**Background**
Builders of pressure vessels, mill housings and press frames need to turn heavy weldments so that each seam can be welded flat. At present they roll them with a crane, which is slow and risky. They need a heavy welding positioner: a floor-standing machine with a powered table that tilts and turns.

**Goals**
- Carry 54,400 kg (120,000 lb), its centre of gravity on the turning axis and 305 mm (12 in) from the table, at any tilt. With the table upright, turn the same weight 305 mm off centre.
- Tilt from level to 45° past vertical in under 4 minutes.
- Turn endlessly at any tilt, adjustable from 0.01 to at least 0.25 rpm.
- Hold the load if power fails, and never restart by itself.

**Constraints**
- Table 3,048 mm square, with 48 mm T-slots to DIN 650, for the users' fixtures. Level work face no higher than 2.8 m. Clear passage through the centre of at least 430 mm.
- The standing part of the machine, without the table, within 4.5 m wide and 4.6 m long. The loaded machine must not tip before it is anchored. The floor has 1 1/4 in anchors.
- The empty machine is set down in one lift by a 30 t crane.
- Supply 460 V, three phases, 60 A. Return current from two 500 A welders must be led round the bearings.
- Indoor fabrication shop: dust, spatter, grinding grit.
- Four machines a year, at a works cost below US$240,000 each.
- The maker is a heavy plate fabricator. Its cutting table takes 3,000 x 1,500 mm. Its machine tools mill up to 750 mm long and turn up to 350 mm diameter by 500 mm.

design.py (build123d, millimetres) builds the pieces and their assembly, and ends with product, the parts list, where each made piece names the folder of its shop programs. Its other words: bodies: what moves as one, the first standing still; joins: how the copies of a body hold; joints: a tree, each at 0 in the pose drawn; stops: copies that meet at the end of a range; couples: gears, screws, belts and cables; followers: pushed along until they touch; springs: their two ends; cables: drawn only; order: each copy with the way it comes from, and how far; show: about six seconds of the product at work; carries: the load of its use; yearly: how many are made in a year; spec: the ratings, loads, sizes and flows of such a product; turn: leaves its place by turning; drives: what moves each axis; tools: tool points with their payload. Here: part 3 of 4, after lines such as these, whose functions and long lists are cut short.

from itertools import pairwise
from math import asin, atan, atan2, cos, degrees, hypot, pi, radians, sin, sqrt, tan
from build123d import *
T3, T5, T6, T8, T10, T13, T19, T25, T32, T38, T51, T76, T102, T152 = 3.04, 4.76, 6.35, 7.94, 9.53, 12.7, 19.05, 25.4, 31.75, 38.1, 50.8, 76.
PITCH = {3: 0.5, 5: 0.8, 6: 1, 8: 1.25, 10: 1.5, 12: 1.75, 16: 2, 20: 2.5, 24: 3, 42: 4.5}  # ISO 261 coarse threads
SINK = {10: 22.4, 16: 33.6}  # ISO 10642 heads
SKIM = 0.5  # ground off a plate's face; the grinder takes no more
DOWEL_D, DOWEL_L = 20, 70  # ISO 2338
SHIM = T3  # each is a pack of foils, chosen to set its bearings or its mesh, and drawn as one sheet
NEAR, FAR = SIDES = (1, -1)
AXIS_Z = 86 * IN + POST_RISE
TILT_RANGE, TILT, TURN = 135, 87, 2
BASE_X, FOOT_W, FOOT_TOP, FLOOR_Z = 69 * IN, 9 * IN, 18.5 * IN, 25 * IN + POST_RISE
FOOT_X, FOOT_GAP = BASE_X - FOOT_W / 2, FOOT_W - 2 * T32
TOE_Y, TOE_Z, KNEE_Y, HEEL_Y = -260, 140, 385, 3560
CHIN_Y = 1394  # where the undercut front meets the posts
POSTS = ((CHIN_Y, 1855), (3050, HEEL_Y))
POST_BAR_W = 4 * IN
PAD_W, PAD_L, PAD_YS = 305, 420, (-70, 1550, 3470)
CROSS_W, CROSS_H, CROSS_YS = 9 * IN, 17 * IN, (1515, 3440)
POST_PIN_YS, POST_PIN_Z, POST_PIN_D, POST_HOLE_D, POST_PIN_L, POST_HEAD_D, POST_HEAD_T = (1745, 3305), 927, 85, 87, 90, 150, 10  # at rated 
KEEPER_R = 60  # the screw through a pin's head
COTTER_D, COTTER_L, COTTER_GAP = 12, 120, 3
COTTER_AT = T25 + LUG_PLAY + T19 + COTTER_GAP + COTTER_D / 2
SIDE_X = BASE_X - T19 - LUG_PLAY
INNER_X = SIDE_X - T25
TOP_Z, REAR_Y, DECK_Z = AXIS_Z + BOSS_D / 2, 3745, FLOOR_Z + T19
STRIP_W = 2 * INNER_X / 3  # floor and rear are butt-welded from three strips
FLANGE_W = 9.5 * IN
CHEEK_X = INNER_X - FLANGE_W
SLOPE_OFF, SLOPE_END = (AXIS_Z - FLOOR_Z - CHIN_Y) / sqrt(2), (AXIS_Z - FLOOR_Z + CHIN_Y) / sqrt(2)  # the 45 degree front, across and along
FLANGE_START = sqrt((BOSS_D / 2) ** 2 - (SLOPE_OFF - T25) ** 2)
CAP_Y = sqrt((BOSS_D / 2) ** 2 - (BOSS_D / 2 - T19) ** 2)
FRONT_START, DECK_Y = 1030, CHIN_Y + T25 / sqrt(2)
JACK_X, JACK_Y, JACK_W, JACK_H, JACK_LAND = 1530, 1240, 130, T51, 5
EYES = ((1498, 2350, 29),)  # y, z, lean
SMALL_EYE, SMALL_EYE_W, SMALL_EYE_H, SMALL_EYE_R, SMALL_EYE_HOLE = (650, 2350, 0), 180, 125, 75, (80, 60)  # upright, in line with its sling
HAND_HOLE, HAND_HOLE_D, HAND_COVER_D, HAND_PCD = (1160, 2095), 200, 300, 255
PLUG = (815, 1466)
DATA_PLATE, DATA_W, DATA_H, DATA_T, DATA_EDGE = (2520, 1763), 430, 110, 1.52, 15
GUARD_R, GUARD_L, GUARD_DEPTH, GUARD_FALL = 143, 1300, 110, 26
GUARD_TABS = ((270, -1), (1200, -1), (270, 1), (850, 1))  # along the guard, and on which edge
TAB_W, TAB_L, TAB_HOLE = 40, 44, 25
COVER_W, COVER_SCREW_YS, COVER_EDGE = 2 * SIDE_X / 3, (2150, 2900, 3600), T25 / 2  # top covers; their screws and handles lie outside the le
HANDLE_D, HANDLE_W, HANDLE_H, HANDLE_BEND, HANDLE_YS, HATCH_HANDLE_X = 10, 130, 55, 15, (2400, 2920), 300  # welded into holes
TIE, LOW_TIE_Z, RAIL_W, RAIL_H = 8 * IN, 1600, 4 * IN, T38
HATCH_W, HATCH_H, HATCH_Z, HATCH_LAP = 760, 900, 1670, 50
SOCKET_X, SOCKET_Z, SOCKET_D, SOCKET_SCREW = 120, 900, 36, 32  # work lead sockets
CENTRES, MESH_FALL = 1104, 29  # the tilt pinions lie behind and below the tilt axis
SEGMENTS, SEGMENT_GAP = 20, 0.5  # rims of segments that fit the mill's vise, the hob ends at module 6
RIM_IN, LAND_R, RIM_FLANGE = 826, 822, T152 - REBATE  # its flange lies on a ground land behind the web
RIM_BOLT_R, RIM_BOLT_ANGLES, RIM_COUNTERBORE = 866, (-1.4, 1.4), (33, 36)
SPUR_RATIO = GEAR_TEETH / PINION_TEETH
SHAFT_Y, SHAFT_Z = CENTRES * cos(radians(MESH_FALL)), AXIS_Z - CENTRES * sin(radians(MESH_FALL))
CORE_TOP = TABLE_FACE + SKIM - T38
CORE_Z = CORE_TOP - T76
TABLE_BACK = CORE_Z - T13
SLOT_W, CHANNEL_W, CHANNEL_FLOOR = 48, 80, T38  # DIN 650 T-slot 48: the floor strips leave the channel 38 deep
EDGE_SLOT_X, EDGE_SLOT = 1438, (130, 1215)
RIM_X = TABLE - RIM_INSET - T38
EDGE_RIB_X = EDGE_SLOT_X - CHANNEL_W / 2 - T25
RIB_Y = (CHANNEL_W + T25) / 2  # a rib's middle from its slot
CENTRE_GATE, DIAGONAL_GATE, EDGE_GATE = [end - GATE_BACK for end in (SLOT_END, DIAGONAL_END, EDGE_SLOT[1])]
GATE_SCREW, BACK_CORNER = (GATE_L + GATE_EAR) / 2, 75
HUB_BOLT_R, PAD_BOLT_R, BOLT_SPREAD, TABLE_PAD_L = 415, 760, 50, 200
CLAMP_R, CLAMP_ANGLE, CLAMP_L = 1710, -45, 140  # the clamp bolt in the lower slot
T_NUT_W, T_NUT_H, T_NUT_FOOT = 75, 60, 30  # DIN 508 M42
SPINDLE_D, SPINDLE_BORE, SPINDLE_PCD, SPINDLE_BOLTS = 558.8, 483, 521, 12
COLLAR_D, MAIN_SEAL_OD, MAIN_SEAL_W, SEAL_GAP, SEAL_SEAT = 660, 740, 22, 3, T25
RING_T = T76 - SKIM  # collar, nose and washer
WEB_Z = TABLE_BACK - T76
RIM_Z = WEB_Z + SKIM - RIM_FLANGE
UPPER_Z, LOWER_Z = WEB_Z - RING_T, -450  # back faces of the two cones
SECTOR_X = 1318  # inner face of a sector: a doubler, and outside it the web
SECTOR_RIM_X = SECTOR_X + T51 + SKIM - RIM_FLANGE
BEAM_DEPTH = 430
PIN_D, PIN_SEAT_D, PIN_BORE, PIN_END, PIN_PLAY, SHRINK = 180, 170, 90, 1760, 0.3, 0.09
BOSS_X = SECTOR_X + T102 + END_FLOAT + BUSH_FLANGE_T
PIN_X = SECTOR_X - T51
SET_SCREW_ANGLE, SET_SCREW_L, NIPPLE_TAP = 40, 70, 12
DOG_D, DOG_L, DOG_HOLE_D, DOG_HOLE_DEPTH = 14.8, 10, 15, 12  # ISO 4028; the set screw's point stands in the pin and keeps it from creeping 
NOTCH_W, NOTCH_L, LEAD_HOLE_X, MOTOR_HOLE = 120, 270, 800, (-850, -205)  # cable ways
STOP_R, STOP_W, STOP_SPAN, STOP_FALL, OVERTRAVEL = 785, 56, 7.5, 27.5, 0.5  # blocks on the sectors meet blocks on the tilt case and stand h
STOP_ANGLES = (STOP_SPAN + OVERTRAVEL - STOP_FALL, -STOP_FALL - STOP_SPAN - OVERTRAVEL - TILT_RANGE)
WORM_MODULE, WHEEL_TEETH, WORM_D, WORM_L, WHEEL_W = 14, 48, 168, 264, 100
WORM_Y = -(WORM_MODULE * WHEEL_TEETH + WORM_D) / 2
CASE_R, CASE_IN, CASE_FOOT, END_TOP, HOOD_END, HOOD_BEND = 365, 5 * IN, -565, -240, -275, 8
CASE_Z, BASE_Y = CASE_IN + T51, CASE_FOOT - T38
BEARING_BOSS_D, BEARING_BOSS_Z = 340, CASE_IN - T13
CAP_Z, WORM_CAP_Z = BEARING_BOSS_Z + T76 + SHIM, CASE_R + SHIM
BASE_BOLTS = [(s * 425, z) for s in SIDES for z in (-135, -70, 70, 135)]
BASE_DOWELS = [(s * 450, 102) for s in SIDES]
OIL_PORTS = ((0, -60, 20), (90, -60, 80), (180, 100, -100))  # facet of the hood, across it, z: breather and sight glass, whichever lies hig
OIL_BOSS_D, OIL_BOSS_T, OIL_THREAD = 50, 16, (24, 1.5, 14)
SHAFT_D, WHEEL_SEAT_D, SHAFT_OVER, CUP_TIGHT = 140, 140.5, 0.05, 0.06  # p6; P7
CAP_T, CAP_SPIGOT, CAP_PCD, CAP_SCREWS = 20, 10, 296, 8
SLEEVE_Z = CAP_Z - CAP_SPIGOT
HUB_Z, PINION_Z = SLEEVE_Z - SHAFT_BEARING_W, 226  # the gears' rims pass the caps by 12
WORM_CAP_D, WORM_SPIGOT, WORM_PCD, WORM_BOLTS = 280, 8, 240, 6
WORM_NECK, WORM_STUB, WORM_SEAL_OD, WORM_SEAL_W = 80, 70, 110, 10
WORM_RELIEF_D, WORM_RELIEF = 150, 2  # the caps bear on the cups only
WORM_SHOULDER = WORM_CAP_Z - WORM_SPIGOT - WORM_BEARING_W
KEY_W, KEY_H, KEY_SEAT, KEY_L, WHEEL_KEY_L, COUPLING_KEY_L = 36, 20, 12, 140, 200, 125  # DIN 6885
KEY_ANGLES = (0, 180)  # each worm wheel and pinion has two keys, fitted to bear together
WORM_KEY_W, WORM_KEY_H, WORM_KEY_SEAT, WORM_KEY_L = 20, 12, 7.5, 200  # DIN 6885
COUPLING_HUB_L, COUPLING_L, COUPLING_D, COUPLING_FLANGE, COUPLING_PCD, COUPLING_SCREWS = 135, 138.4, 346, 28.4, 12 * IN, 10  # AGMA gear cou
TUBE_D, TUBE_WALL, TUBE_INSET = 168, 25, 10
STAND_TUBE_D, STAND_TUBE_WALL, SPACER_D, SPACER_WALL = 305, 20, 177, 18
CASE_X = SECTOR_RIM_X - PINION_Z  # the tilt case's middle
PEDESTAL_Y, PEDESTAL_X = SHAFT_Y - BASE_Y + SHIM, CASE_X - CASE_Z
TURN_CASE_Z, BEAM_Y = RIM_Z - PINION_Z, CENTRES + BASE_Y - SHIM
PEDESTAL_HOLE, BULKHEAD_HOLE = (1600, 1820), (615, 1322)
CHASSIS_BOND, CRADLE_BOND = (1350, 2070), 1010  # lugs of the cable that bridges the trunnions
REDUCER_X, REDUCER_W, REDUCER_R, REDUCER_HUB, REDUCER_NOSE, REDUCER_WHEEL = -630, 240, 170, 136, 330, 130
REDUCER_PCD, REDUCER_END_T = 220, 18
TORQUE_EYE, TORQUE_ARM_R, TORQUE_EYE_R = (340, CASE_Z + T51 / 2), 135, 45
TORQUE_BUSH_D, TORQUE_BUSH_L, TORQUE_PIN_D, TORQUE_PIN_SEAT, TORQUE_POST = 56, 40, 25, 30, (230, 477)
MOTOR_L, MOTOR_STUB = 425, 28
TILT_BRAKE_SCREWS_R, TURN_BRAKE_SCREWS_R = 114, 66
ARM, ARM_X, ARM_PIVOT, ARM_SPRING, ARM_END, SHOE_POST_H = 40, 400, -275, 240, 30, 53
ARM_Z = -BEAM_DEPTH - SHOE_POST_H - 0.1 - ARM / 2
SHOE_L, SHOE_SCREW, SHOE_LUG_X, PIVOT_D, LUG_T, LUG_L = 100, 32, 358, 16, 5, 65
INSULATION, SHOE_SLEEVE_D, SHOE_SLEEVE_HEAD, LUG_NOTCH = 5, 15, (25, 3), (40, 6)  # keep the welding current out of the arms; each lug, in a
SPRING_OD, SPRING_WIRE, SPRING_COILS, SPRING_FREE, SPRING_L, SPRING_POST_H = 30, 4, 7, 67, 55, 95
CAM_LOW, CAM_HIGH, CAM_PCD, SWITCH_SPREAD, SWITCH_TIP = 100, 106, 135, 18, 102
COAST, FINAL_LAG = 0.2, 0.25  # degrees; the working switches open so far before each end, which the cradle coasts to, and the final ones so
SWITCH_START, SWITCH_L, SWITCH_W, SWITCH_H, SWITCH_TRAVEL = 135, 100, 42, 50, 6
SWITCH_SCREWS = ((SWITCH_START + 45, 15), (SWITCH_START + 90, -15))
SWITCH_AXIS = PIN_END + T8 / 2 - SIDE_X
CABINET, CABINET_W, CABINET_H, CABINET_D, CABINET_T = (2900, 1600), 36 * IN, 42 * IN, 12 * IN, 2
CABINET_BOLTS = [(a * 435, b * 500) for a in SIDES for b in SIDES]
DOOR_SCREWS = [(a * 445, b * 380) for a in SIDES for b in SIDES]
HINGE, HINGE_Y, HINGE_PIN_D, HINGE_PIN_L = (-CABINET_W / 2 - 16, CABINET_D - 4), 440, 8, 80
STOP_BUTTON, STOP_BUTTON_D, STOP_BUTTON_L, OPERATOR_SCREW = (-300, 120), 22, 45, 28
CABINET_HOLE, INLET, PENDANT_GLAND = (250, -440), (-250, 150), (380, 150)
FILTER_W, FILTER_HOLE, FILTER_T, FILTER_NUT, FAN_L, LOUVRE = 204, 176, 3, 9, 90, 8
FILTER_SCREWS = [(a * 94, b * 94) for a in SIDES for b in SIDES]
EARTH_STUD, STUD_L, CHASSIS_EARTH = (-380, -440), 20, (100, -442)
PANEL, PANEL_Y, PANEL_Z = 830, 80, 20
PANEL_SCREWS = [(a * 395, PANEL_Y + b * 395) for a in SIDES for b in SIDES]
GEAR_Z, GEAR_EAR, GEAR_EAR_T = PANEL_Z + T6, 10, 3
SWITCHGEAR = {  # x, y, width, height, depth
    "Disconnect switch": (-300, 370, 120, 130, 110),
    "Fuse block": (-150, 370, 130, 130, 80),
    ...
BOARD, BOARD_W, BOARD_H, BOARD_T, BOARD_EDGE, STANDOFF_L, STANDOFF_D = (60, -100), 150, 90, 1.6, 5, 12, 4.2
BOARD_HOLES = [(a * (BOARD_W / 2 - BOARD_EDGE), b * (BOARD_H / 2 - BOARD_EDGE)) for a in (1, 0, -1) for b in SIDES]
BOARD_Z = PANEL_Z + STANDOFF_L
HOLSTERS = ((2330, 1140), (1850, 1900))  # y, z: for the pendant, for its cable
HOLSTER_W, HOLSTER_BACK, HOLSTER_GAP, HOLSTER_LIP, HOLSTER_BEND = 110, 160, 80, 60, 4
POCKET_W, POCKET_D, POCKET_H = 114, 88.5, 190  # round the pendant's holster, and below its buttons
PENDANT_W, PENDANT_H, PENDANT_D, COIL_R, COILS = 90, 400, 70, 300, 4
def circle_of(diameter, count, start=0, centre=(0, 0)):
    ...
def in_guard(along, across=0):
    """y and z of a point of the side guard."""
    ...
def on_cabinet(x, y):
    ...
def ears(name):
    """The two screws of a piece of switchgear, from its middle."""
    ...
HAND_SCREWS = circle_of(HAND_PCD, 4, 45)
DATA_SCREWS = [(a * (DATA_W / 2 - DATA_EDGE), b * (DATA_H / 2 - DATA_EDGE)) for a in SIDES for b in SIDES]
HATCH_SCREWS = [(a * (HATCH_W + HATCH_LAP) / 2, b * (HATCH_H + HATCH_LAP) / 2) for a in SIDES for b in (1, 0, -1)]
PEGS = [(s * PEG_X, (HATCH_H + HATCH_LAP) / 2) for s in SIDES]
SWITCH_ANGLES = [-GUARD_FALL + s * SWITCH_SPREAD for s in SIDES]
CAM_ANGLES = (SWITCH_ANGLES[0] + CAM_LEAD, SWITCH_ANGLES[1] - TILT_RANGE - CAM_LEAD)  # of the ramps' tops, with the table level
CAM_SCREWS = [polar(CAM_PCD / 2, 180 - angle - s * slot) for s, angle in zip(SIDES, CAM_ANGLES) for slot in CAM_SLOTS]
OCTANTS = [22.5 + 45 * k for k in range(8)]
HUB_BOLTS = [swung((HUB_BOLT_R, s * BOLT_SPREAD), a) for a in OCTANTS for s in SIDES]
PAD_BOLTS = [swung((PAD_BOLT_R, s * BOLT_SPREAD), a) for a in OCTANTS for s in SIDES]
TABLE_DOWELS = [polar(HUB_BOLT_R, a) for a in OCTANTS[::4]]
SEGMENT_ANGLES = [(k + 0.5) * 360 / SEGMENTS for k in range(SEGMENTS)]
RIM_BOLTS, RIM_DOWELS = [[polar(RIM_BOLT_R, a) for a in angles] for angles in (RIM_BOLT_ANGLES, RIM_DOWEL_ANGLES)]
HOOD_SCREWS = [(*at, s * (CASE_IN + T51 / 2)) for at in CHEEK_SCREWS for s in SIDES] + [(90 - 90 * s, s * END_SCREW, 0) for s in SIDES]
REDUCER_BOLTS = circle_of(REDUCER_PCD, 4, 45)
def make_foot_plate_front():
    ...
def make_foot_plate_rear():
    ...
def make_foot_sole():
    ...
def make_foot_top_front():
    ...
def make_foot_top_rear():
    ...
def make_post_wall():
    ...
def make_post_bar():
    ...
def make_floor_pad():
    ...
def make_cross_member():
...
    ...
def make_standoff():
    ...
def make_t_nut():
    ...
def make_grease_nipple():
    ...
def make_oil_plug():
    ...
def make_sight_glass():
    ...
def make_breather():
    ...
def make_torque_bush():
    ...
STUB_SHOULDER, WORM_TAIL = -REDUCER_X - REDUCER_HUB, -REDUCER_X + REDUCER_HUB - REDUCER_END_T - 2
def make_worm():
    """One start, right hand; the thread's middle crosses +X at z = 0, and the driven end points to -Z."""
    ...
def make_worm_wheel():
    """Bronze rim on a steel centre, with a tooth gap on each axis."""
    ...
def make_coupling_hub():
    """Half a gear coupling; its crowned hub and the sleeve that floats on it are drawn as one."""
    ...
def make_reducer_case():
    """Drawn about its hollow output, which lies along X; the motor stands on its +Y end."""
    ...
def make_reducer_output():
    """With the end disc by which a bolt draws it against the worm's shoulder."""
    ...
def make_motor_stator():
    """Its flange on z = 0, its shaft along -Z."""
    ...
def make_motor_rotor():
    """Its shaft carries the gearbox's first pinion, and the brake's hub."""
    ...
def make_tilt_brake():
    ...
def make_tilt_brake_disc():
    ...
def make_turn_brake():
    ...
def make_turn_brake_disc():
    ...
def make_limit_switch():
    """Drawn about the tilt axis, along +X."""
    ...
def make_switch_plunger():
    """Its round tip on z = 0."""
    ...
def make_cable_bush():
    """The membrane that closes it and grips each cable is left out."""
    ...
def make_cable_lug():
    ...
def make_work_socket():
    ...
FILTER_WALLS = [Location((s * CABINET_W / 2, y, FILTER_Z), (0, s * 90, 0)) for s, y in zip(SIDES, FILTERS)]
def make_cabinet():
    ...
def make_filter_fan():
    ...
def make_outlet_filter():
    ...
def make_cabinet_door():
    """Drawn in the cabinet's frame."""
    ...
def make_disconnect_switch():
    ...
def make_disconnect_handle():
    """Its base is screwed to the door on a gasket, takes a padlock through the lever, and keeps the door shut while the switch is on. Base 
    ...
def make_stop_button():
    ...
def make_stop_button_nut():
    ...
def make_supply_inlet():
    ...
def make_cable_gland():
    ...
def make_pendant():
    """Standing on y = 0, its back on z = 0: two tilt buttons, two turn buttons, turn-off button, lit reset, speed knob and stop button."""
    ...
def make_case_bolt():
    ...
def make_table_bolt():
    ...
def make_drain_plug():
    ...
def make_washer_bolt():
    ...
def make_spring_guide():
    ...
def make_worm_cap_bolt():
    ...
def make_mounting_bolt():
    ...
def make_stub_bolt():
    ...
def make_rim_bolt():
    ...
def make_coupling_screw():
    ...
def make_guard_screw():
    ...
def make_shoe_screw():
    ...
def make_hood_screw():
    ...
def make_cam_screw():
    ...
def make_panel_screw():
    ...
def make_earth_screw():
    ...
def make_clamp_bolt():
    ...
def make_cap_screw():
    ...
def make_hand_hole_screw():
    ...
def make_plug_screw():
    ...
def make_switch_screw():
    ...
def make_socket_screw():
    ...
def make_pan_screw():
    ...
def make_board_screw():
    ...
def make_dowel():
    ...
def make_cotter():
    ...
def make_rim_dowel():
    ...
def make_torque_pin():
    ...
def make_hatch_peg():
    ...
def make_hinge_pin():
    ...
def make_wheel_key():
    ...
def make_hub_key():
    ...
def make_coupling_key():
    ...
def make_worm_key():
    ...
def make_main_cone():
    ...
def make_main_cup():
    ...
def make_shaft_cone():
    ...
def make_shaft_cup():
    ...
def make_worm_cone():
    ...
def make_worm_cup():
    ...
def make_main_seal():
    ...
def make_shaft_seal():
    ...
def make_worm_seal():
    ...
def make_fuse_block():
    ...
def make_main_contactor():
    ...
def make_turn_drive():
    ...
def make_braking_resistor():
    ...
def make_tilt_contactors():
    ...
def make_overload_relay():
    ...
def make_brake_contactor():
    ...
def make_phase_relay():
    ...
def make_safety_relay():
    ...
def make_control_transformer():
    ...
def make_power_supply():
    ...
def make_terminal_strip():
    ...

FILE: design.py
# Frames


def each(piece, places):
    return [place * piece for place in places]


def side(s, x, thickness):
    """For a plate drawn in y and z that stands from x outward, on the near or far side."""
    return Location(Plane.YZ.offset(x if s == NEAR else -x - thickness))


def facing(s, x, y=0, z=0):
    """Z points outward on the near or far side, Y up."""
    return Location(Plane((s * x, y, z), x_dir=(0, s, 0), z_dir=(s, 0, 0)))


def upright(x, y, z=0):
    """For a plate drawn in x and z, its rear face at y."""
    return Location((x, y, z), (90, 0, 0))


def handed(s, x, y, thickness):
    """The same, turned round for the far side."""
    return upright(x, y) if s == NEAR else Location((-x, y - thickness, 0), (90, 180, 0))


def spread(frames, points, z=0):
    return [frame * Pos(x, y, z) for frame in frames for x, y in points]


def standing(frames, points, y):
    """For screws at (x, z) whose heads bear on a face at y."""
    return [frame * Location((x, y, z), (-90, 0, 0)) for frame in frames for x, z in points]


def octants(z, thickness):
    return [TABLE_FRAME * Rot(0, 0, 90 * k) * hand for k in range(4) for hand in (Pos(0, 0, z), Pos(0, 0, z + thickness) * OVER)]


def eye(s, y, z, lean, thickness):
    return facing(s, SIDE_X, y, z) * Rot(0, 0, 90 + s * lean) * upright(0, thickness / 2)


def pinion_angle(gear, mesh):
    """Where a pinion's tooth points, when its gear stands at one angle and the pinion lies at another."""
    return 180 + mesh - SPUR_RATIO * (gear - mesh)


OVER, TO_X = Rot(180, 0, 0), Rot(0, 90, 0)
ENDS, HALVES = (Rot(0, 0, 0), Rot(0, 180, 0)), (Rot(0, 0, 0), Rot(0, 0, 180))
WORLD = Location()
SLOPE = Location((0, 0, AXIS_Z), (-45, 0, 0)) * Pos(0, 0, -SLOPE_OFF)
REAR = Location(Plane((0, REAR_Y - T19, DECK_Z), x_dir=(-1, 0, 0), z_dir=(0, 1, 0)))
HATCH, SOCKETS = REAR * Pos(0, HATCH_Z - DECK_Z, T19), [REAR * Pos(-s * SOCKET_X, SOCKET_Z - DECK_Z, T19) for s in SIDES]
POST_PINS = [facing(s, INNER_X, y, POST_PIN_Z) for s in SIDES for y in POST_PIN_YS]
TIE_Y = PEDESTAL_Y + T38
GUARDS = [facing(s, SIDE_X, *in_guard(GUARD_L / 2)) * Rot(0, 0, -s * GUARD_FALL) for s in SIDES]
TABS = [guard * Location((s * (along - GUARD_L / 2), edge * GUARD_R, 0), (0, 0, 90 - 90 * edge)) for s, guard in zip(SIDES, GUARDS) for along, edge in GUARD_TABS]
HAND_COVERS, DATA = [facing(s, SIDE_X, *HAND_HOLE) for s in SIDES], facing(NEAR, SIDE_X, *DATA_PLATE)
SWITCHES = [facing(s, SIDE_X, 0, AXIS_Z) * Rot(0, 0, 90 + s * (a - 90)) for s in (FAR, NEAR) for a in SWITCH_ANGLES]
TOP_COVERS = [Pos(k * COVER_W, PEDESTAL_Y, TOP_Z) for k in (NEAR, FAR, 0)]
HANDLES = spread(TOP_COVERS, [(0, y - PEDESTAL_Y) for y in HANDLE_YS]) + [HATCH * Location((s * HATCH_HANDLE_X, 0, 0), (0, 0, 90)) for s in SIDES]
BOX = facing(FAR, SIDE_X, *CABINET)
GEAR = {name: BOX * Pos(x, y, GEAR_Z) for name, (x, y, *_) in SWITCHGEAR.items()}
INLET_AT, GLAND_AT = [BOX * upright(x, -CABINET_H / 2, z) for x, z in (INLET, PENDANT_GLAND)]
FAN, OUTLET = [BOX * wall for wall in FILTER_WALLS]
OPERATOR, DOOR_BUTTON = [BOX * Pos(x, y, CABINET_D + CABINET_T) for x, y, *_ in (SWITCHGEAR["Disconnect switch"], STOP_BUTTON)]
HINGES = [BOX * Location((HINGE[0], s * HINGE_Y, HINGE[1]), (-90 * s, 0, 0)) for s in SIDES]
EARTH_POINT = facing(NEAR, -INNER_X, *on_cabinet(*CHASSIS_EARTH))
PENDANT = facing(FAR, SIDE_X + T3 + (HOLSTER_GAP - PENDANT_D) / 2, *HOLSTERS[0])

CRADLE = Location((0, 0, AXIS_Z), (TILT, 0, 0))
TABLE_FRAME = CRADLE * Rot(0, 0, TURN)
PINS = [CRADLE * facing(s, PIN_X) * Rot(0, 0, angle) for s, angle in zip(SIDES, (sum(CAM_ANGLES) - 180, 0))]
CAMS = [CRADLE * side(s, PIN_END, T8) * Rot(0, 0, angle + sense * lag) * hand for s, lag in ((FAR, -COAST), (NEAR, FINAL_LAG)) for angle, sense, hand in zip(CAM_ANGLES, SIDES, (WORLD, Pos(0, 0, T8) * OVER))]
SET_SCREWS = [pin * Rot(0, 0, SET_SCREW_ANGLE) * Pos((PIN_SEAT_D + SHRINK) / 2 - DOG_L + SET_SCREW_L, 0, T51 / 2) * TO_X for pin in PINS]
RIMS = [CRADLE * facing(s, SECTOR_RIM_X) * Rot(0, 0, -a) for s in SIDES for a in SEGMENT_ANGLES[:SEGMENTS // 2]] + [TABLE_FRAME * Location((0, 0, RIM_Z), (0, 0, a)) for a in SEGMENT_ANGLES]
STOPS = [CRADLE * side(s, SECTOR_X - T76, T76) * Rot(0, 0, a) for s in SIDES for a in STOP_ANGLES] + [Pos(0, 0, AXIS_Z) * side(s, CASE_X + CASE_Z, T76) * Rot(0, 0, -STOP_FALL) for s in SIDES]
MAIN_BEARINGS = [Pos(0, 0, UPPER_Z) * OVER, Pos(0, 0, LOWER_Z)]
SEATS = [CRADLE * place * Location((0, 0, -SEAL_SEAT), (0, 0, 90 * s)) for s, place in zip(SIDES, MAIN_BEARINGS)]
GATES = [
    *[TABLE_FRAME * Rot(0, 0, 90 * k + a) * Pos(r, 0, CORE_Z) for a, r in ((0, CENTRE_GATE), (45, DIAGONAL_GATE)) for k in range(4)],
    *[TABLE_FRAME * Rot(0, 0, 90 * k) * Location((EDGE_SLOT_X, s * EDGE_GATE, CORE_Z), (0, 0, 90 * s)) for k in range(4) for s in SIDES],
]
PLUGS = [gate * Pos(0, 0, -T13) * OVER for gate in GATES]
CLAMP = TABLE_FRAME * Rot(0, 0, CLAMP_ANGLE) * Pos(CLAMP_R, 0)
SHOES = [CRADLE * half * Pos(0, 0, ARM_Z) for half in HALVES]
LUGS = [shoe * Pos(SHOE_LUG_X, 0, -ARM / 2) * OVER for shoe in SHOES]
LUGS += [Location((CHASSIS_BOND[0], TIE_Y, CHASSIS_BOND[1]), (-90, 0, 0)), CRADLE * Pos(CRADLE_BOND, 0)]
SPRINGS = [shoe * Pos(ARM_X + ARM / 2, ARM_SPRING) * TO_X for shoe in SHOES]

# Copies of the drives' pieces count in this order: tilt case, turn case, pinion stand
TILT_CASE = Location(Plane((CASE_X, SHAFT_Y, SHAFT_Z), x_dir=(0, 0, 1), z_dir=(1, 0, 0)))
TURN_CASE = CRADLE * Pos(0, CENTRES, TURN_CASE_Z)
STAND = TILT_CASE * Pos(0, 0, -2 * CASE_X) * ENDS[1]
CASES, HOUSINGS = (TILT_CASE, TURN_CASE), (TILT_CASE, TURN_CASE, STAND)
WHEEL_ANGLES = (pinion_angle(TILT, -MESH_FALL) - 90, pinion_angle(TURN, 90))
SHAFTS = [case * Rot(0, 0, angle) for case, angle in zip(CASES, WHEEL_ANGLES)]
SHAFTS.append(SHAFTS[0] * Pos(0, 0, -2 * CASE_X) * OVER)
HUB_KEYS = [shaft * Rot(0, 0, angle) * Pos(SHAFT_D / 2 - KEY_SEAT, 0, PINION_Z + T152 / 2) for shaft in SHAFTS for angle in KEY_ANGLES]
WHEEL_KEYS = [key * Pos(0, 0, -PINION_Z - T152 / 2) for key in HUB_KEYS[:-1]]  # the stand's spacer carries no torque, and has one
COUPLINGS = [shaft * OVER * Pos(0, 0, PINION_Z) for shaft in SHAFTS[::2]]
COUPLING_PLACES = spread([coupling * OVER for coupling in COUPLINGS], circle_of(COUPLING_PCD, COUPLING_SCREWS), COUPLING_FLANGE - COUPLING_L)
WORMS = [case * Pos(0, WORM_Y) * Location(Plane.YZ) * Rot(0, 0, -WHEEL_TEETH * angle) for case, angle in zip(CASES, WHEEL_ANGLES)]
SHAFT_ENDS = [housing * end for housing in HOUSINGS for end in ENDS]
WORM_ENDS = [case * end * Pos(0, WORM_Y) * TO_X for case in CASES for end in ENDS]
HOOD_PLACES, PORTS = [[case * on_hood(*at) * Pos(0, 0, T5) for case in CASES for at in pattern] for pattern in (HOOD_SCREWS, OIL_PORTS)]
BREATHERS, SIGHT_GLASSES, OIL_PLUGS = [[PORTS[i] * Pos(0, 0, OIL_BOSS_T) for i in ports] for ports in ((0, 4), (1, 3), (2, 5))]
NIPPLES = [
    *[Pos(s * (SIDE_X + BOSS_X) / 2, 0, TOP_Z) for s in SIDES], *[seat * SEAT_NIPPLE for seat in SEATS],
    *standing([STAND], [(0, 0)], STAND_TUBE_D / 2), *[end * Pos(0, 0, WORM_CAP_Z + CAP_T) for end in WORM_ENDS[::2]],
]
REDUCERS = [case * Location((REDUCER_X, WORM_Y, 0), (clock, 0, 0)) for case, clock in zip(CASES, (-90, 0))]
MOTORS = [reducer * Location((0, REDUCER_NOSE, 0), (-90, 0, roll)) for reducer, roll in zip(REDUCERS, (-90, 90))]
TORQUE_ARMS = [case * Pos(REDUCER_X + REDUCER_W / 2, WORM_Y) * Location(Plane.YZ) for case in CASES]
TORQUE_POSTS = [case * Location((-TORQUE_POST[1], WORM_Y + TORQUE_EYE[0], TORQUE_EYE[1]), (0, -90, 0)) for case in CASES]
TILT_BRAKE, TURN_BRAKE = [motor * Pos(0, 0, MOTOR_L) for motor in MOTORS]
BUSHES = [
    *[facing(s, SIDE_X, *in_guard(GUARD_L)) for s in SIDES],
    *[Location((s * PEDESTAL_HOLE[0], TIE_Y, PEDESTAL_HOLE[1]), (-90, 0, 0)) for s in SIDES],
    BOX * Pos(*CABINET_HOLE, CABINET_T),
    CRADLE * Pos(LEAD_HOLE_X, 0, -BEAM_DEPTH) * OVER,
    *standing([CRADLE], [MOTOR_HOLE], BEAM_Y),
    *standing([WORLD], [(s * BULKHEAD_HOLE[0], BULKHEAD_HOLE[1]) for s in SIDES], TIE_Y),
]

if __name__ == "__main__":
    assembly = Compound(children=[
        *each(make_floor_pad(), [Location((s * FOOT_X, y, 0), (0, 0, 180 * (y == PAD_YS[-1]))) for s in SIDES for y in PAD_YS]),  # Floor pad
        *each(make_foot_sole(), [Pos(s * FOOT_X, TOE_Y, T25) for s in SIDES]),  # Foot sole
        *each(make_foot_plate_front(), [side(s, x, T32) for s in SIDES for x in (BASE_X - FOOT_W, BASE_X - T32)]),  # Foot plate front
        *each(make_foot_plate_rear(), [side(s, x, T32) for s in SIDES for x in (BASE_X - FOOT_W, BASE_X - T32)]),  # Foot plate rear
        *each(make_foot_top_front(), [Pos(s * FOOT_X, KNEE_Y, FOOT_TOP - T25) for s in SIDES]),  # Foot top front
        *each(make_foot_top_rear(), [Pos(s * FOOT_X, POSTS[0][1], FOOT_TOP - T25) for s in SIDES]),  # Foot top rear
        *each(make_post_wall(), [Pos(s * FOOT_X, y, 2 * T25) for s in SIDES for front, back in POSTS for y in (front, back - T25)]),  # Post wall
        *each(make_post_bar(), [Pos(s * (BASE_X - FOOT_W - POST_BAR_W / 2), CHIN_Y, FOOT_TOP) for s in SIDES]),  # Post bar
        *each(make_cross_member(), [facing(NEAR, FOOT_W - BASE_X, y, T32 + CROSS_H / 2) for y in CROSS_YS]),  # Cross member
        *each(make_post_lug(), [facing(s, BASE_X - T19, y, FLOOR_Z) for s in SIDES for y in POST_PIN_YS]),  # Post lug
        *each(make_post_pin(), POST_PINS),  # Post pin
        *each(make_cotter(), [Pos(s * (INNER_X + COTTER_AT), y, POST_PIN_Z - COTTER_L / 2) for s in SIDES for y in POST_PIN_YS]),  # Cotter

        side(NEAR, INNER_X, T25) * make_side_nose_near(),  # Side nose near-1
        side(FAR, INNER_X, T25) * make_side_nose_far(),  # Side nose far-1
        *each(make_side_middle(), [side(s, INNER_X, T25) for s in SIDES]),  # Side middle
        side(NEAR, INNER_X, T25) * make_side_rear_near(),  # Side rear near-1
        side(FAR, INNER_X, T25) * make_side_rear_far(),  # Side rear far-1
        *each(make_trunnion_boss(), [facing(s, BOSS_X, 0, AXIS_Z) for s in SIDES]),  # Trunnion boss
        *each(make_frame_flange(), [SLOPE * Pos(s * (CHEEK_X + FLANGE_W / 2), FLANGE_START) for s in SIDES]),  # Frame flange
        *each(make_frame_cap(), [Pos(s * (CHEEK_X + FLANGE_W / 2), CAP_Y, TOP_Z - T19) for s in SIDES]),  # Frame cap
        *each(make_frame_cheek(), [side(s, CHEEK_X, T25) for s in SIDES]),  # Frame cheek
        *each(make_jack_pad(), [side(s, JACK_X, JACK_W) * Pos(JACK_Y - JACK_LAND, FLOOR_Z + CHIN_Y - JACK_Y) for s in SIDES]),  # Jack pad
        SLOPE * Pos(0, FRONT_START, T6) * make_front_plate(),  # Front plate-1
        *each(make_floor_plate(), [Pos(k * STRIP_W, DECK_Y, FLOOR_Z) for k in (NEAR, FAR, 0)]),  # Floor plate
        *each(make_rear_plate(), [REAR * Pos(-s * STRIP_W, 0) for s in SIDES]),  # Rear plate
        REAR * make_hatch_frame(),  # Hatch frame-1
        *each(make_pedestal(), [handed(s, CASE_X, TIE_Y, T38) for s in SIDES]),  # Pedestal
        *each(make_bulkhead(), [handed(s, 0, TIE_Y, T6) for s in SIDES]),  # Bulkhead
        *each(make_cross_tie(), [facing(NEAR, -INNER_X, TIE_Y + TIE / 2, z) for z in (LOW_TIE_Z, TOP_Z - TIE / 2)]),  # Cross tie
        *each(make_roof_rail(), [upright(s * COVER_W / 2, REAR_Y - T19, TOP_Z - RAIL_H / 2) for s in SIDES]),  # Roof rail
        *each(make_lifting_eye(), [eye(s, *at, T38) for s in SIDES for at in EYES]),  # Lifting eye
        *each(make_small_eye(), [eye(s, *SMALL_EYE, T38) for s in SIDES]),  # Small eye
        *each(make_holster(), [facing(FAR, SIDE_X, y, z) * Rot(0, -90, 0) for y, z in HOLSTERS]),  # Holster
        facing(FAR, SIDE_X, *HOLSTERS[0]) * upright(0, POCKET_H) * make_pendant_pocket(),  # Pendant pocket-1
        *each(make_trunnion_bush(), [place for s in SIDES for place in (facing(s, BOSS_X, 0, AXIS_Z), facing(s, SIDE_X, 0, AXIS_Z) * OVER)]),  # Trunnion bush
        *each(make_grease_nipple(), NIPPLES),  # Grease nipple
        *each(make_drain_plug(), [facing(s, SIDE_X, *PLUG) for s in SIDES]),  # Drain plug
        *each(make_top_cover(), TOP_COVERS),  # Top cover
        HATCH * make_hatch(),  # Hatch-1
        *each(make_handle(), HANDLES),  # Handle
        *each(make_hatch_peg(), spread([HATCH], PEGS, -T19)),  # Hatch peg
        *each(make_cover_screw(), [Pos(k * COVER_W + s * (COVER_W / 2 - COVER_EDGE), y, TOP_Z + T5) for k in (NEAR, FAR, 0) for s in SIDES for y in COVER_SCREW_YS] + spread([HATCH], HATCH_SCREWS, T3)),  # Cover screw
        *each(make_hand_hole_cover(), HAND_COVERS),  # Hand hole cover
        *each(make_hand_hole_screw(), spread(HAND_COVERS, HAND_SCREWS, T10)),  # Hand hole screw
        DATA * make_data_plate(),  # Data plate-1
        *each(make_guard_rim(), [guard * half for guard in GUARDS for half in HALVES]),  # Guard rim
        *each(make_guard_face(), [guard * Pos(0, 0, GUARD_DEPTH) for guard in GUARDS]),  # Guard face
        *each(make_guard_tab(), TABS),  # Guard tab
        *each(make_guard_screw(), spread(TABS, [(0, TAB_HOLE)], T6) + spread([BOX], CABINET_BOLTS, CABINET_T) + spread(LUGS, [(0, 0)], LUG_T)),  # Guard screw
        *each(make_cable_bush(), BUSHES),  # Cable bush
        *each(make_work_socket(), SOCKETS),  # Work socket

        *each(make_trunnion_pin(), PINS),  # Trunnion pin
        *each(make_trunnion_hub(), PINS),  # Trunnion hub
        *each(make_set_screw(), SET_SCREWS),  # Set screw
        *each(make_sector_doubler(), [CRADLE * facing(s, SECTOR_X) for s in SIDES]),  # Sector doubler
        *each(make_sector_web(), [CRADLE * facing(s, SECTOR_X + T51) for s in SIDES]),  # Sector web
        *each(make_rim_segment(), RIMS),  # Rim segment
        *each(make_rim_bolt(), [place * OVER for place in spread(RIMS, RIM_BOLTS, RIM_COUNTERBORE[1])]),  # Rim bolt
        *each(make_rim_dowel(), spread(RIMS, RIM_DOWELS, RIM_FLANGE - DOWEL_L / 2)),  # Rim dowel
        *each(make_stop_block(), STOPS),  # Stop block
        CRADLE * Pos(0, 0, -T25) * make_beam_top(),  # Beam top-1
        CRADLE * Pos(0, 0, -BEAM_DEPTH) * make_beam_bottom(),  # Beam bottom-1
        CRADLE * upright(0, T38 - BEAM_Y) * make_beam_front(),  # Beam front-1
        CRADLE * upright(0, BEAM_Y) * make_beam_rear(),  # Beam rear-1
        *each(make_bearing_seat(), SEATS),  # Bearing seat
        SEATS[1] * Pos(0, 0, T152) * make_housing_tube(),  # Housing tube-1
        *each(make_main_cup(), [CRADLE * place for place in MAIN_BEARINGS]),  # Main cup
        *each(make_main_cone(), [TABLE_FRAME * place for place in MAIN_BEARINGS]),  # Main cone
        *each(make_main_seal(), [CRADLE * place * OVER * Pos(0, 0, SEAL_GAP) for place in MAIN_BEARINGS]),  # Main seal
        *each(make_limit_cam(), CAMS),  # Limit cam
        *each(make_cam_screw(), spread(PINS[::-1], CAM_SCREWS, PIN_END - PIN_X + T8)),  # Cam screw
        *each(make_limit_switch(), SWITCHES),  # Limit switch
        *each(make_switch_plunger(), [switch * Pos(SWITCH_TIP, 0, SWITCH_AXIS) * TO_X for switch in SWITCHES]),  # Switch plunger
        *each(make_switch_screw(), spread(SWITCHES, SWITCH_SCREWS, SWITCH_H)),  # Switch screw

        *each(make_table_face(), octants(CORE_TOP, T38 - SKIM)),  # Table face
        *each(make_table_back(), octants(TABLE_BACK, T13)),  # Table back
        *each(make_centre_rib(), [place * Pos(0, RIB_Y) for place in octants(CORE_Z, T76)]),  # Centre rib
        *each(make_diagonal_rib(), [place * Rot(0, 0, 45) * Pos(0, -RIB_Y) for place in octants(CORE_Z, T76)]),  # Diagonal rib
        *each(make_edge_rib(), [place * Pos(EDGE_RIB_X, 0) for place in octants(CORE_Z, T76)]),  # Edge rib
        *each(make_table_pad(), [place * Rot(0, 0, OCTANTS[0]) * Pos(PAD_BOLT_R, 0) for place in octants(CORE_Z, T76)]),  # Table pad
        *each(make_table_rim(), [place * Pos(RIM_X + T38 / 2, 0) for place in octants(CORE_Z, T76)[::2]]),  # Table rim
        *each(make_centre_strip(), GATES[:4]),  # Centre strip
        *each(make_diagonal_strip(), GATES[4:8]),  # Diagonal strip
        *each(make_edge_strip(), GATES[8:]),  # Edge strip
        *each(make_strip_end(), [gate * HALVES[1] for gate in GATES]),  # Strip end
        *each(make_slot_plug(), PLUGS),  # Slot plug
        *each(make_plug_screw(), spread(PLUGS, [(s * GATE_SCREW, 0) for s in SIDES])),  # Plug screw
        TABLE_FRAME * Pos(0, 0, CORE_Z) * make_table_hub(),  # Table hub-1
        TABLE_FRAME * Pos(0, 0, TABLE_BACK) * make_centre_sleeve(),  # Centre sleeve-1
        *each(make_gear_web(), [TABLE_FRAME * half * Pos(0, 0, WEB_Z) for half in HALVES]),  # Gear web
        TABLE_FRAME * Pos(0, 0, WEB_Z - T152) * make_spindle_neck(),  # Spindle neck-1
        TABLE_FRAME * Pos(0, 0, UPPER_Z) * make_spindle_collar(),  # Spindle collar-1
        TABLE_FRAME * Pos(0, 0, LOWER_Z + SHIM + RING_T) * make_spindle(),  # Spindle-1
        TABLE_FRAME * Pos(0, 0, LOWER_Z + SHIM) * make_spindle_nose(),  # Spindle nose-1
        TABLE_FRAME * Pos(0, 0, LOWER_Z) * make_spindle_shim(),  # Spindle shim-1
        TABLE_FRAME * Pos(0, 0, LOWER_Z) * OVER * make_spindle_washer(),  # Spindle washer-1
        *each(make_washer_bolt(), spread([TABLE_FRAME * OVER], circle_of(SPINDLE_PCD, SPINDLE_BOLTS), RING_T - LOWER_Z)),  # Washer bolt
        *each(make_table_bolt(), spread([TABLE_FRAME * OVER], HUB_BOLTS + PAD_BOLTS, -WEB_Z)),  # Table bolt
        CLAMP * Pos(0, 0, CORE_TOP) * make_t_nut(),  # T-nut-1
        CLAMP * Pos(0, 0, CORE_Z + CHANNEL_FLOOR + CLAMP_L) * make_clamp_bolt(),  # Clamp bolt-1

        *each(make_case_base(), [housing * upright(0, CASE_FOOT) for housing in HOUSINGS]),  # Case base
        *each(make_base_shim(), [end * upright(0, BASE_Y) for end in SHAFT_ENDS]),  # Base shim
        *each(make_case_cheek(), [end * Pos(0, 0, CASE_IN) for end in SHAFT_ENDS[:4]]),  # Case cheek
        *each(make_bearing_boss(), [end * Pos(0, 0, BEARING_BOSS_Z) for end in SHAFT_ENDS]),  # Bearing boss
        *each(make_case_end(), [end * Pos(0, 0, CASE_R - T76) for end in WORM_ENDS]),  # Case end
        *each(make_case_hood(), CASES),  # Case hood
        *each(make_oil_boss(), PORTS),  # Oil boss
        *each(make_breather(), BREATHERS),  # Breather
        *each(make_sight_glass(), SIGHT_GLASSES),  # Sight glass
        *each(make_oil_plug(), OIL_PLUGS),  # Oil plug
        *each(make_hood_screw(), HOOD_PLACES + spread([TILT_BRAKE], circle_of(2 * TILT_BRAKE_SCREWS_R, 3, 90), 10) + [pin * Pos(0, KEEPER_R, -POST_HEAD_T) * OVER for pin in POST_PINS]),  # Hood screw
        *each(make_stand_cheek(), [end * Pos(0, 0, CASE_IN) for end in SHAFT_ENDS[4:]]),  # Stand cheek
        STAND * Pos(0, 0, -BEARING_BOSS_Z) * make_stand_tube(),  # Stand tube-1
        SHAFTS[2] * Pos(0, 0, -HUB_Z) * make_stand_spacer(),  # Stand spacer-1
        *each(make_case_bolt(), standing(HOUSINGS, BASE_BOLTS, CASE_FOOT)),  # Case bolt
        *each(make_dowel(), standing(HOUSINGS, BASE_DOWELS, BASE_Y - DOWEL_L / 2) + spread([TABLE_FRAME], TABLE_DOWELS, TABLE_BACK + (T13 - DOWEL_L) / 2)),  # Dowel
        *each(make_tilt_shaft(), SHAFTS[::2]),  # Tilt shaft
        SHAFTS[1] * make_turn_shaft(),  # Turn shaft-1
        *each(make_pinion(), [shaft * Pos(0, 0, PINION_Z) for shaft in SHAFTS]),  # Pinion
        *each(make_worm_wheel(), SHAFTS[:2]),  # Worm wheel
        *each(make_wheel_key(), WHEEL_KEYS),  # Wheel key
        *each(make_hub_key(), HUB_KEYS),  # Hub key
        *each(make_coupling_key(), spread(COUPLINGS, [(SHAFT_D / 2 - KEY_SEAT, 0)], COUPLING_HUB_L / 2)),  # Coupling key
        *each(make_coupling_hub(), COUPLINGS),  # Coupling hub
        *each(make_tube_flange(), [coupling * Pos(0, 0, COUPLING_L) for coupling in COUPLINGS]),  # Tube flange
        COUPLINGS[0] * Pos(0, 0, COUPLING_L + TUBE_INSET) * make_torque_tube(),  # Torque tube-1
        *each(make_coupling_screw(), COUPLING_PLACES),  # Coupling screw
        *each(make_shaft_cone(), [end * Pos(0, 0, HUB_Z) for end in SHAFT_ENDS]),  # Shaft cone
        *each(make_shaft_cup(), [end * Pos(0, 0, HUB_Z) for end in SHAFT_ENDS]),  # Shaft cup
        *each(make_seal_sleeve(), [end * Pos(0, 0, SLEEVE_Z) for end in SHAFT_ENDS]),  # Seal sleeve
        *each(make_shaft_shim(), [end * Pos(0, 0, CAP_Z - SHIM) for end in SHAFT_ENDS]),  # Shaft shim
        *each(make_shaft_cap(), [end * Pos(0, 0, CAP_Z) for end in SHAFT_ENDS]),  # Shaft cap
        *each(make_shaft_seal(), [end * Pos(0, 0, SLEEVE_Z + SEAL_GAP) for end in SHAFT_ENDS]),  # Shaft seal
        *each(make_cap_screw(), spread(SHAFT_ENDS, circle_of(CAP_PCD, CAP_SCREWS), CAP_Z + CAP_T)),  # Cap screw
        *each(make_worm(), WORMS),  # Worm
        *each(make_worm_key(), [worm * Pos(WORM_STUB / 2 - WORM_KEY_SEAT, 0, REDUCER_X + REDUCER_END_T / 2) for worm in WORMS]),  # Worm key
        *each(make_worm_cone(), [end * Pos(0, 0, WORM_SHOULDER) for end in WORM_ENDS]),  # Worm cone
        *each(make_worm_cup(), [end * Pos(0, 0, WORM_SHOULDER) for end in WORM_ENDS]),  # Worm cup
        *each(make_worm_shim(), [end * Pos(0, 0, CASE_R) for end in WORM_ENDS]),  # Worm shim
        *each(make_worm_cap_blind(), [end * Pos(0, 0, WORM_CAP_Z) for end in WORM_ENDS[::2]]),  # Worm cap blind
        *each(make_worm_cap_open(), [end * Pos(0, 0, WORM_CAP_Z) for end in WORM_ENDS[1::2]]),  # Worm cap open
        *each(make_worm_seal(), [end * Pos(0, 0, WORM_CAP_Z - WORM_SPIGOT + WORM_RELIEF + SEAL_GAP) for end in WORM_ENDS[1::2]]),  # Worm seal
        *each(make_worm_cap_bolt(), spread(WORM_ENDS, circle_of(WORM_PCD, WORM_BOLTS), WORM_CAP_Z + CAP_T)),  # Worm cap bolt
        *each(make_reducer_case(), REDUCERS),  # Reducer case
        *each(make_reducer_output(), [worm * Pos(0, 0, REDUCER_X) for worm in WORMS]),  # Reducer output
        *each(make_stub_bolt(), [worm * Pos(0, 0, REDUCER_X - REDUCER_HUB) * OVER for worm in WORMS]),  # Stub bolt
        *each(make_torque_arm(), TORQUE_ARMS),  # Torque arm
        *each(make_mounting_bolt(), spread(TORQUE_ARMS, REDUCER_BOLTS, T19)),  # Mounting bolt
        *each(make_torque_bush(), spread(TORQUE_ARMS, [TORQUE_EYE], (T19 - TORQUE_BUSH_L) / 2)),  # Torque bush
        *each(make_torque_post(), TORQUE_POSTS),  # Torque post
        *each(make_torque_pin(), [post * Pos(0, 0, -TORQUE_PIN_SEAT) for post in TORQUE_POSTS]),  # Torque pin
        *each(make_motor_stator(), MOTORS),  # Motor stator

        *each(make_motor_rotor(), MOTORS),  # Motor rotor
        TILT_BRAKE * make_tilt_brake(),  # Tilt brake-1
        TILT_BRAKE * make_tilt_brake_disc(),  # Tilt brake disc-1
        TURN_BRAKE * make_turn_brake(),  # Turn brake-1
        TURN_BRAKE * make_turn_brake_disc(),  # Turn brake disc-1

        *each(make_shoe_post(), spread(SHOES, [(ARM_X, ARM_PIVOT)], -BEAM_DEPTH - SHOE_POST_H - ARM_Z)),  # Shoe post
        *each(make_spring_post(), spread(SHOES, [(ARM_X + ARM / 2 + SPRING_L + T25 / 2, ARM_SPRING)], -BEAM_DEPTH - ARM_Z)),  # Spring post
        *each(make_shoe_arm(), spread(SHOES, [(ARM_X, 0)])),  # Shoe arm
        *each(make_ground_shoe(), SHOES),  # Ground shoe
        *each(make_shoe_plate(), [shoe * Pos(ARM_X - ARM / 2 - INSULATION, 0) * TO_X for shoe in SHOES]),  # Shoe plate
        *each(make_shoe_sleeve(), [shoe * Pos(ARM_X + ARM / 2, s * SHOE_SCREW) * TO_X for shoe in SHOES for s in SIDES]),  # Shoe sleeve
        *each(make_shoe_screw(), [shoe * Pos(ARM_X + ARM / 2 + SHOE_SLEEVE_HEAD[1], s * SHOE_SCREW) * TO_X for shoe in SHOES for s in SIDES]),  # Shoe screw
        *each(make_pivot_screw(), [shoe * Pos(ARM_X, ARM_PIVOT, -BEAM_DEPTH - SHOE_POST_H - ARM_Z) * OVER for shoe in SHOES]),  # Pivot screw
        *each(make_shoe_spring(), SPRINGS),  # Shoe spring
        *each(make_spring_guide(), [spring * Pos(0, 0, SPRING_L + T25) for spring in SPRINGS]),  # Spring guide
        *each(make_cable_lug(), LUGS),  # Cable lug

        BOX * make_cabinet(),  # Cabinet-1
        BOX * make_cabinet_door(),  # Cabinet door-1
        *each(make_hinge_pin(), [place * Pos(0, 0, -HINGE_PIN_L / 2) for place in HINGES]),  # Hinge pin
        DOOR_BUTTON * make_stop_button(),  # Stop button-1
        DOOR_BUTTON * Pos(0, 0, -CABINET_T) * OVER * make_stop_button_nut(),  # Stop button nut-1
        BOX * Pos(0, 0, PANEL_Z) * make_panel(),  # Panel-1
        *each(make_panel_screw(), spread([BOX], PANEL_SCREWS, GEAR_Z)),  # Panel screw
        GEAR["Disconnect switch"] * make_disconnect_switch(),  # Disconnect switch-1
        OPERATOR * make_disconnect_handle(),  # Disconnect handle-1
        GEAR["Fuse block"] * make_fuse_block(),  # Fuse block-1
        GEAR["Main contactor"] * make_main_contactor(),  # Main contactor-1
        GEAR["Turn drive"] * make_turn_drive(),  # Turn drive-1
        GEAR["Braking resistor"] * make_braking_resistor(),  # Braking resistor-1
        GEAR["Tilt contactors"] * make_tilt_contactors(),  # Tilt contactors-1
        GEAR["Overload relay"] * make_overload_relay(),  # Overload relay-1
        GEAR["Brake contactor"] * make_brake_contactor(),  # Brake contactor-1
        GEAR["Phase relay"] * make_phase_relay(),  # Phase relay-1
        GEAR["Safety relay"] * make_safety_relay(),  # Safety relay-1
        GEAR["Control transformer"] * make_control_transformer(),  # Control transformer-1
        GEAR["Power supply"] * make_power_supply(),  # Power supply-1
        GEAR["Terminal strip"] * make_terminal_strip(),  # Terminal strip-1
        *each(make_pan_screw(), spread([DATA], DATA_SCREWS, DATA_T) + [place * Pos(x, y, GEAR_EAR_T) for name, place in GEAR.items() for x, y in ears(name)] + spread([FAN, OUTLET], FILTER_SCREWS, FILTER_T) + spread([OPERATOR * OVER], [(s * OPERATOR_SCREW, 0) for s in SIDES], CABINET_T)),  # Pan screw
        FAN * make_filter_fan(),  # Filter fan-1
        OUTLET * make_outlet_filter(),  # Outlet filter-1
        EARTH_POINT * make_earth_screw(),  # Earth screw-1
        BOX * Pos(*BOARD, BOARD_Z) * make_relay_board(),  # Relay board-1
        *each(make_standoff(), spread([BOX * Pos(*BOARD)], BOARD_HOLES, PANEL_Z)),  # Standoff
        *each(make_board_screw(), spread([BOX * Pos(*BOARD)], BOARD_HOLES, BOARD_Z + BOARD_T)),  # Board screw
        *each(make_socket_screw(), spread([BOX], DOOR_SCREWS, CABINET_D + CABINET_T) + spread(SOCKETS, [(s * SOCKET_SCREW, 0) for s in SIDES], 6) + spread([TURN_BRAKE], circle_of(2 * TURN_BRAKE_SCREWS_R, 3, 90), 6)),  # Socket screw
        INLET_AT * make_supply_inlet(),  # Supply inlet-1
        GLAND_AT * make_cable_gland(),  # Cable gland-1
        PENDANT * make_pendant(),  # Pendant-1
    ])


# What each piece is

GREY, ORANGE, STEEL, BLACK, BRONZE = "#8e9296 paint", "#f2401a paint", "steel", "black plastic", "phosphor bronze"
S355, S235, C45, ALLOY = "structural steel S355", "mild steel S235", "steel C45", "alloy steel 42CrMo4"  # 42CrMo4 comes quenched and tempered to about 30 HRC


def made(material, finish, names, **more):
    return {name: {"folder": name.lower().replace(" ", "_"), "material": material, "finish": finish, **more} for name in names.split(", ")}


def bought(what, grams, finish=STEEL, material="steel", threads=()):
    return {"bought": what, "grams": grams, "finish": finish, "material": material, "threads": list(threads)}


def thread(d, start, end, male=False, pitch=None):
    return {"male": male, "d": d, "pitch": pitch or PITCH[d], "from": list(start), "to": list(end)}


def blind(d, points, top, bottom):
    return [thread(d, (x, y, top), (x, y, bottom)) for x, y in points]


GEARMOTOR = "helical-bevel gearbox, 4000 N m, hollow output 70 mm, 40:1 for tilt and 28:1 for turn, with enclosed inverter-duty AC motor 15 hp, 460 V, 1750 rpm, for turn run up to 2400 rpm"
BIG_BRAKE, SMALL_BRAKE = [f"spring-applied disc brake {torque} N m with {rectifier}, 460 V" for torque, rectifier in ((100, "rectifier that cuts its DC side and sets it in 60 ms"), (32, "rectifier"))]  # geared to the load all the way: without any friction the rated load would put 24 N m on the big one and 17 on the small one
MAIN_BEARING, SHAFT_BEARING, WORM_BEARING = [f"tapered roller bearing {size}" for size in ("EE542220 / 542290", "32228", "31319")]
LIMIT_SWITCH = "plunger limit switch 24 V 10 A, one positive opener, opens at 1.7 mm of its 6"
PIECES = {
    **made(S355, GREY, "Floor pad, Foot sole, Foot plate front, Foot plate rear, Foot top front, Foot top rear, Post wall, Post bar, Cross member, Post lug"),
    **made(S355, GREY, "Side nose near, Side nose far, Side middle, Side rear near, Side rear far, Trunnion boss, Frame flange, Frame cap, Frame cheek, Jack pad, Front plate, Floor plate, Rear plate, Hatch frame"),
    **made(S355, GREY, "Pedestal, Bulkhead, Cross tie, Roof rail"),
    **made(S355, GREY, "Trunnion hub, Sector web, Sector doubler, Stop block, Beam top, Beam bottom, Beam front, Beam rear, Bearing seat, Housing tube, Shoe post, Spring post, Shoe arm"),
    **made(S355, GREY, "Table face, Table back, Centre rib, Diagonal rib, Edge rib, Table pad, Table rim, Table hub, Centre strip, Diagonal strip, Edge strip, Strip end, Slot plug, Spindle collar"),
    **made(S355, GREY, "Gear web", inside=ORANGE),
    **made(S355, GREY, "Case base, Case cheek, Case end, Bearing boss, Stand cheek, Stand tube, Shaft cap, Worm cap blind, Worm cap open, Tube flange, Torque tube, Torque arm, Torque post"),
    **made(S355, ORANGE, "Lifting eye, Small eye, Centre sleeve"),
    **made(S355, STEEL, "Spindle washer", inside=ORANGE),
    **made(S355, ORANGE, "Spindle, Spindle neck, Spindle nose"),
    **made(S355, STEEL, "Stand spacer, Limit cam"),
    **made(S235, GREY, "Top cover, Hatch, Handle, Hand hole cover, Guard rim, Guard face, Guard tab, Case hood, Oil boss, Holster, Pendant pocket"),
    **made(S235, "white paint", "Panel"),
    **made(S235, "black paint", "Data plate"),
    **made("steel DC01", STEEL, "Spindle shim, Shaft shim, Worm shim, Base shim"),
    **made(C45, GREY, "Post pin"),
    **made(ALLOY, GREY, "Rim segment"),
    **made(C45, STEEL, "Seal sleeve"),
    **made(ALLOY, STEEL, "Trunnion pin, Tilt shaft, Turn shaft, Pinion"),
    **made(BRONZE, BRONZE, "Trunnion bush"),
    **made("copper", "copper", "Ground shoe"),
    **made("spring steel", STEEL, "Shoe spring"),
    **made("FR4", "green plastic", "Relay board, Shoe plate, Shoe sleeve"),
    # Case, table and rim bolts and the cap and coupling screws are of class 10.9, the others 8.8; all in the drives, cradle and table are set with thread-locker.
    **{name: {"bought": size} for name, size in {
        "Case bolt": "ISO4017 M24x80", "Table bolt": "ISO4017 M24x140", "Washer bolt": "ISO4017 M20x120", "Spring guide": "ISO4017 M20x70", "Stub bolt": "ISO4017 M20x50",
        "Rim bolt": "ISO4762 M20x80", "Coupling screw": "ISO4762 M20x55", "Worm cap bolt": "ISO4017 M16x50", "Mounting bolt": "ISO4017 M16x45", "Guard screw": "ISO4017 M12x25",
        "Shoe screw": "ISO4017 M10x70", "Hood screw": "ISO4017 M10x25", "Cam screw": "ISO4017 M8x25", "Panel screw": "ISO4017 M8x16", "Earth screw": "ISO4017 M8x16",
        "Plug screw": "ISO10642 M10x30", "Switch screw": "ISO4762 M6x70", "Socket screw": "ISO4762 M6x20", "Pan screw": "ISO7045 M5x10", "Board screw": "ISO7045 M3x6",
        "Cover screw": "ISO7380 M10x20", "Hand hole screw": "ISO10642 M10x30", "Dowel": "ISO2338 20x70", "Cotter": "ISO2338 12x120", "Standoff": "STANDOFF M3x12",
        "Torque pin": "ISO2338 25x70", "Hatch peg": "ISO2338 12x60", "Hinge pin": "ISO2338 8x80",
    }.items()},
    "Cap screw": bought("countersunk socket screw ISO 10642 M16 x 50, class 10.9", 90, threads=[thread(16, (0, 0, (16 - SINK[16]) / 2), (0, 0, -50), True)]),
    "Set screw": bought("set screw with dog point ISO 4028 M20 x 70, 45H", 130, threads=[thread(20, (0, 0, 0), (0, 0, DOG_L - SET_SCREW_L), True)]),
    "Rim dowel": bought("hardened dowel pin ISO 8734 25 x 70", 265),
    **{name: bought(f"{what}, M24 x 1.5, with sealing ring", grams, finish, material, [thread(OIL_THREAD[0], (0, 0, 0), (0, 0, -OIL_THREAD[2]), True, OIL_THREAD[1])]) for name, what, grams, finish, material in (
        ("Breather", "filler breather with check valve", 120, STEEL, "steel"), ("Sight glass", "oil sight glass", 60, "brass", "brass"), ("Oil plug", "magnetic drain plug", 100, STEEL, "steel"),
    )},
    "Clamp bolt": bought("hexagon bolt ISO 4017 M42 x 140", 2250, "blackened steel", threads=[thread(42, (0, 0, 0), (0, 0, -CLAMP_L), True)]),
    "Drain plug": bought("hexagon screw plug M24", 200, threads=[thread(24, (0, 0, 0), (0, 0, -24), True)]),
    "T-nut": bought("T-slot nut DIN 508 M42 x 48", 1500, "blackened steel", threads=blind(42, [(0, 0)], T_NUT_H - T_NUT_FOOT, -T_NUT_FOOT)),
    "Pivot screw": bought("shoulder screw ISO 7379 16 x 40, M12", 115, threads=[thread(12, (0, 0, 0), (0, 0, -18), True)]),
    "Grease nipple": bought("grease nipple DIN 71412 A M10 x 1", 9, threads=[thread(10, (0, 0, 0), (0, 0, -8), True, 1)]),
    "Wheel key": bought("parallel key DIN 6885 A 36 x 20 x 200", 1090),
    "Coupling key": bought("parallel key DIN 6885 A 36 x 20 x 125", 660),
    "Hub key": bought("parallel key DIN 6885 A 36 x 20 x 140", 750),
    "Worm key": bought("parallel key DIN 6885 A 20 x 12 x 200", 370),
    "Main cone": bought(MAIN_BEARING, 56000),
    "Main cup": bought(MAIN_BEARING, 28000),
    "Shaft cone": bought(SHAFT_BEARING, 9300),
    "Shaft cup": bought(SHAFT_BEARING, 4700),
    "Worm cone": bought(WORM_BEARING, 3900),
    "Worm cup": bought(WORM_BEARING, 3100),
    "Main seal": bought("shaft seal 660 x 740 x 22, NBR", 2400, "black rubber", "rubber NBR"),
    "Shaft seal": bought("shaft seal DIN 3760 A 160 x 190 x 15, NBR", 170, "black rubber", "rubber NBR"),
    "Worm seal": bought("shaft seal DIN 3760 A 80 x 110 x 10, NBR", 65, "black rubber", "rubber NBR"),
    "Worm": bought("worm shaft, module 14, one start, right hand, hardened and ground", 95000, material="case-hardening steel 16MnCr5", threads=blind(20, [(0, 0)], -WORM_TAIL, 42 - WORM_TAIL)),
    "Worm wheel": bought("worm wheel, module 14, 48 teeth, aluminium bronze rim on a steel centre", 210000, BRONZE, BRONZE),
    "Coupling hub": bought("flex half of a flanged gear coupling, AGMA size 4 1/2, 42 kN m, bore 140 with keyway", 48000, "blackened steel"),
    "Reducer case": bought(GEARMOTOR, 105000, "#3d5a80 paint", "cast iron", [thread(16, (REDUCER_W / 2, y, z), (REDUCER_W / 2 - 32, y, z)) for y, z in REDUCER_BOLTS]),
    "Reducer output": bought(GEARMOTOR, 32000),
    "Motor stator": bought(GEARMOTOR, 90000, "#3d5a80 paint", "cast iron", blind(10, circle_of(2 * TILT_BRAKE_SCREWS_R, 3, 90), MOTOR_L, MOTOR_L - 22) + blind(6, circle_of(2 * TURN_BRAKE_SCREWS_R, 3, 90), MOTOR_L, MOTOR_L - 16)),
    "Motor rotor": bought(GEARMOTOR, 35000),
    "Torque bush": bought("rubber bush for a torque arm, 25 x 56 x 40", 110, "black rubber", "rubber NBR"),
    "Tilt brake": bought(BIG_BRAKE, 13000, "black paint"),
    "Tilt brake disc": bought(BIG_BRAKE, 2500),
    "Turn brake": bought(SMALL_BRAKE, 3500, "black paint"),
    "Turn brake disc": bought(SMALL_BRAKE, 700),
    "Limit switch": bought(LIMIT_SWITCH, 420, "#3d5a80 paint", "zinc"),
    "Switch plunger": bought(LIMIT_SWITCH, 35),
    "Cable bush": bought("multi-cable grommet with strain relief, for a 90 mm hole", 60, "black rubber", "rubber EPDM"),
    "Cable lug": bought("crimp lug 120 mm2, M12", 110, "copper", "copper"),
    "Work socket": bought("welding panel socket 600 A", 330, BLACK, "brass"),
    "Cabinet": bought("enclosure NEMA 12, 42 x 36 x 12 in, with earth stud", 36000, GREY, threads=[
        *blind(8, PANEL_SCREWS, PANEL_Z, PANEL_Z - 16), *blind(6, DOOR_SCREWS, CABINET_D, CABINET_D - 20),
        *[thread(d, (x, -CABINET_H / 2, z), (x, 12 - CABINET_H / 2, z), pitch=1.5) for (x, z), d in ((INLET, 63), (PENDANT_GLAND, 25))],
        *[thread(5, *[(wall * Pos(*p, z)).position for z in (0, -FILTER_NUT)]) for wall in FILTER_WALLS for p in FILTER_SCREWS]]),
    "Filter fan": bought("filter fan 115 V 20 W, 160 m3/h, NEMA 12", 1200, "grey plastic", "ABS"),
    "Outlet filter": bought("outlet filter for the fan, NEMA 12", 350, "grey plastic", "ABS"),
    "Cabinet door": bought("hinged, gasketed door of the enclosure, 42 x 36 in, with earth stud", 16000, GREY),
    "Disconnect switch": bought("disconnect switch, three poles, 600 V 60 A", 1200, BLACK, "PA6"),
    "Disconnect handle": bought("padlockable door handle for a disconnect switch, with door interlock and gasket, NEMA 12", 250, "red plastic", "PA6", blind(5, [(s * OPERATOR_SCREW, 0) for s in SIDES], 0, 11)),
    "Stop button": bought("latching mushroom stop button 24 V, 22 mm, two positive openers", 45, "red plastic", "PA6", [thread(STOP_BUTTON_D, (0, 0, 0), (0, 0, -14), True, 1.5)]),
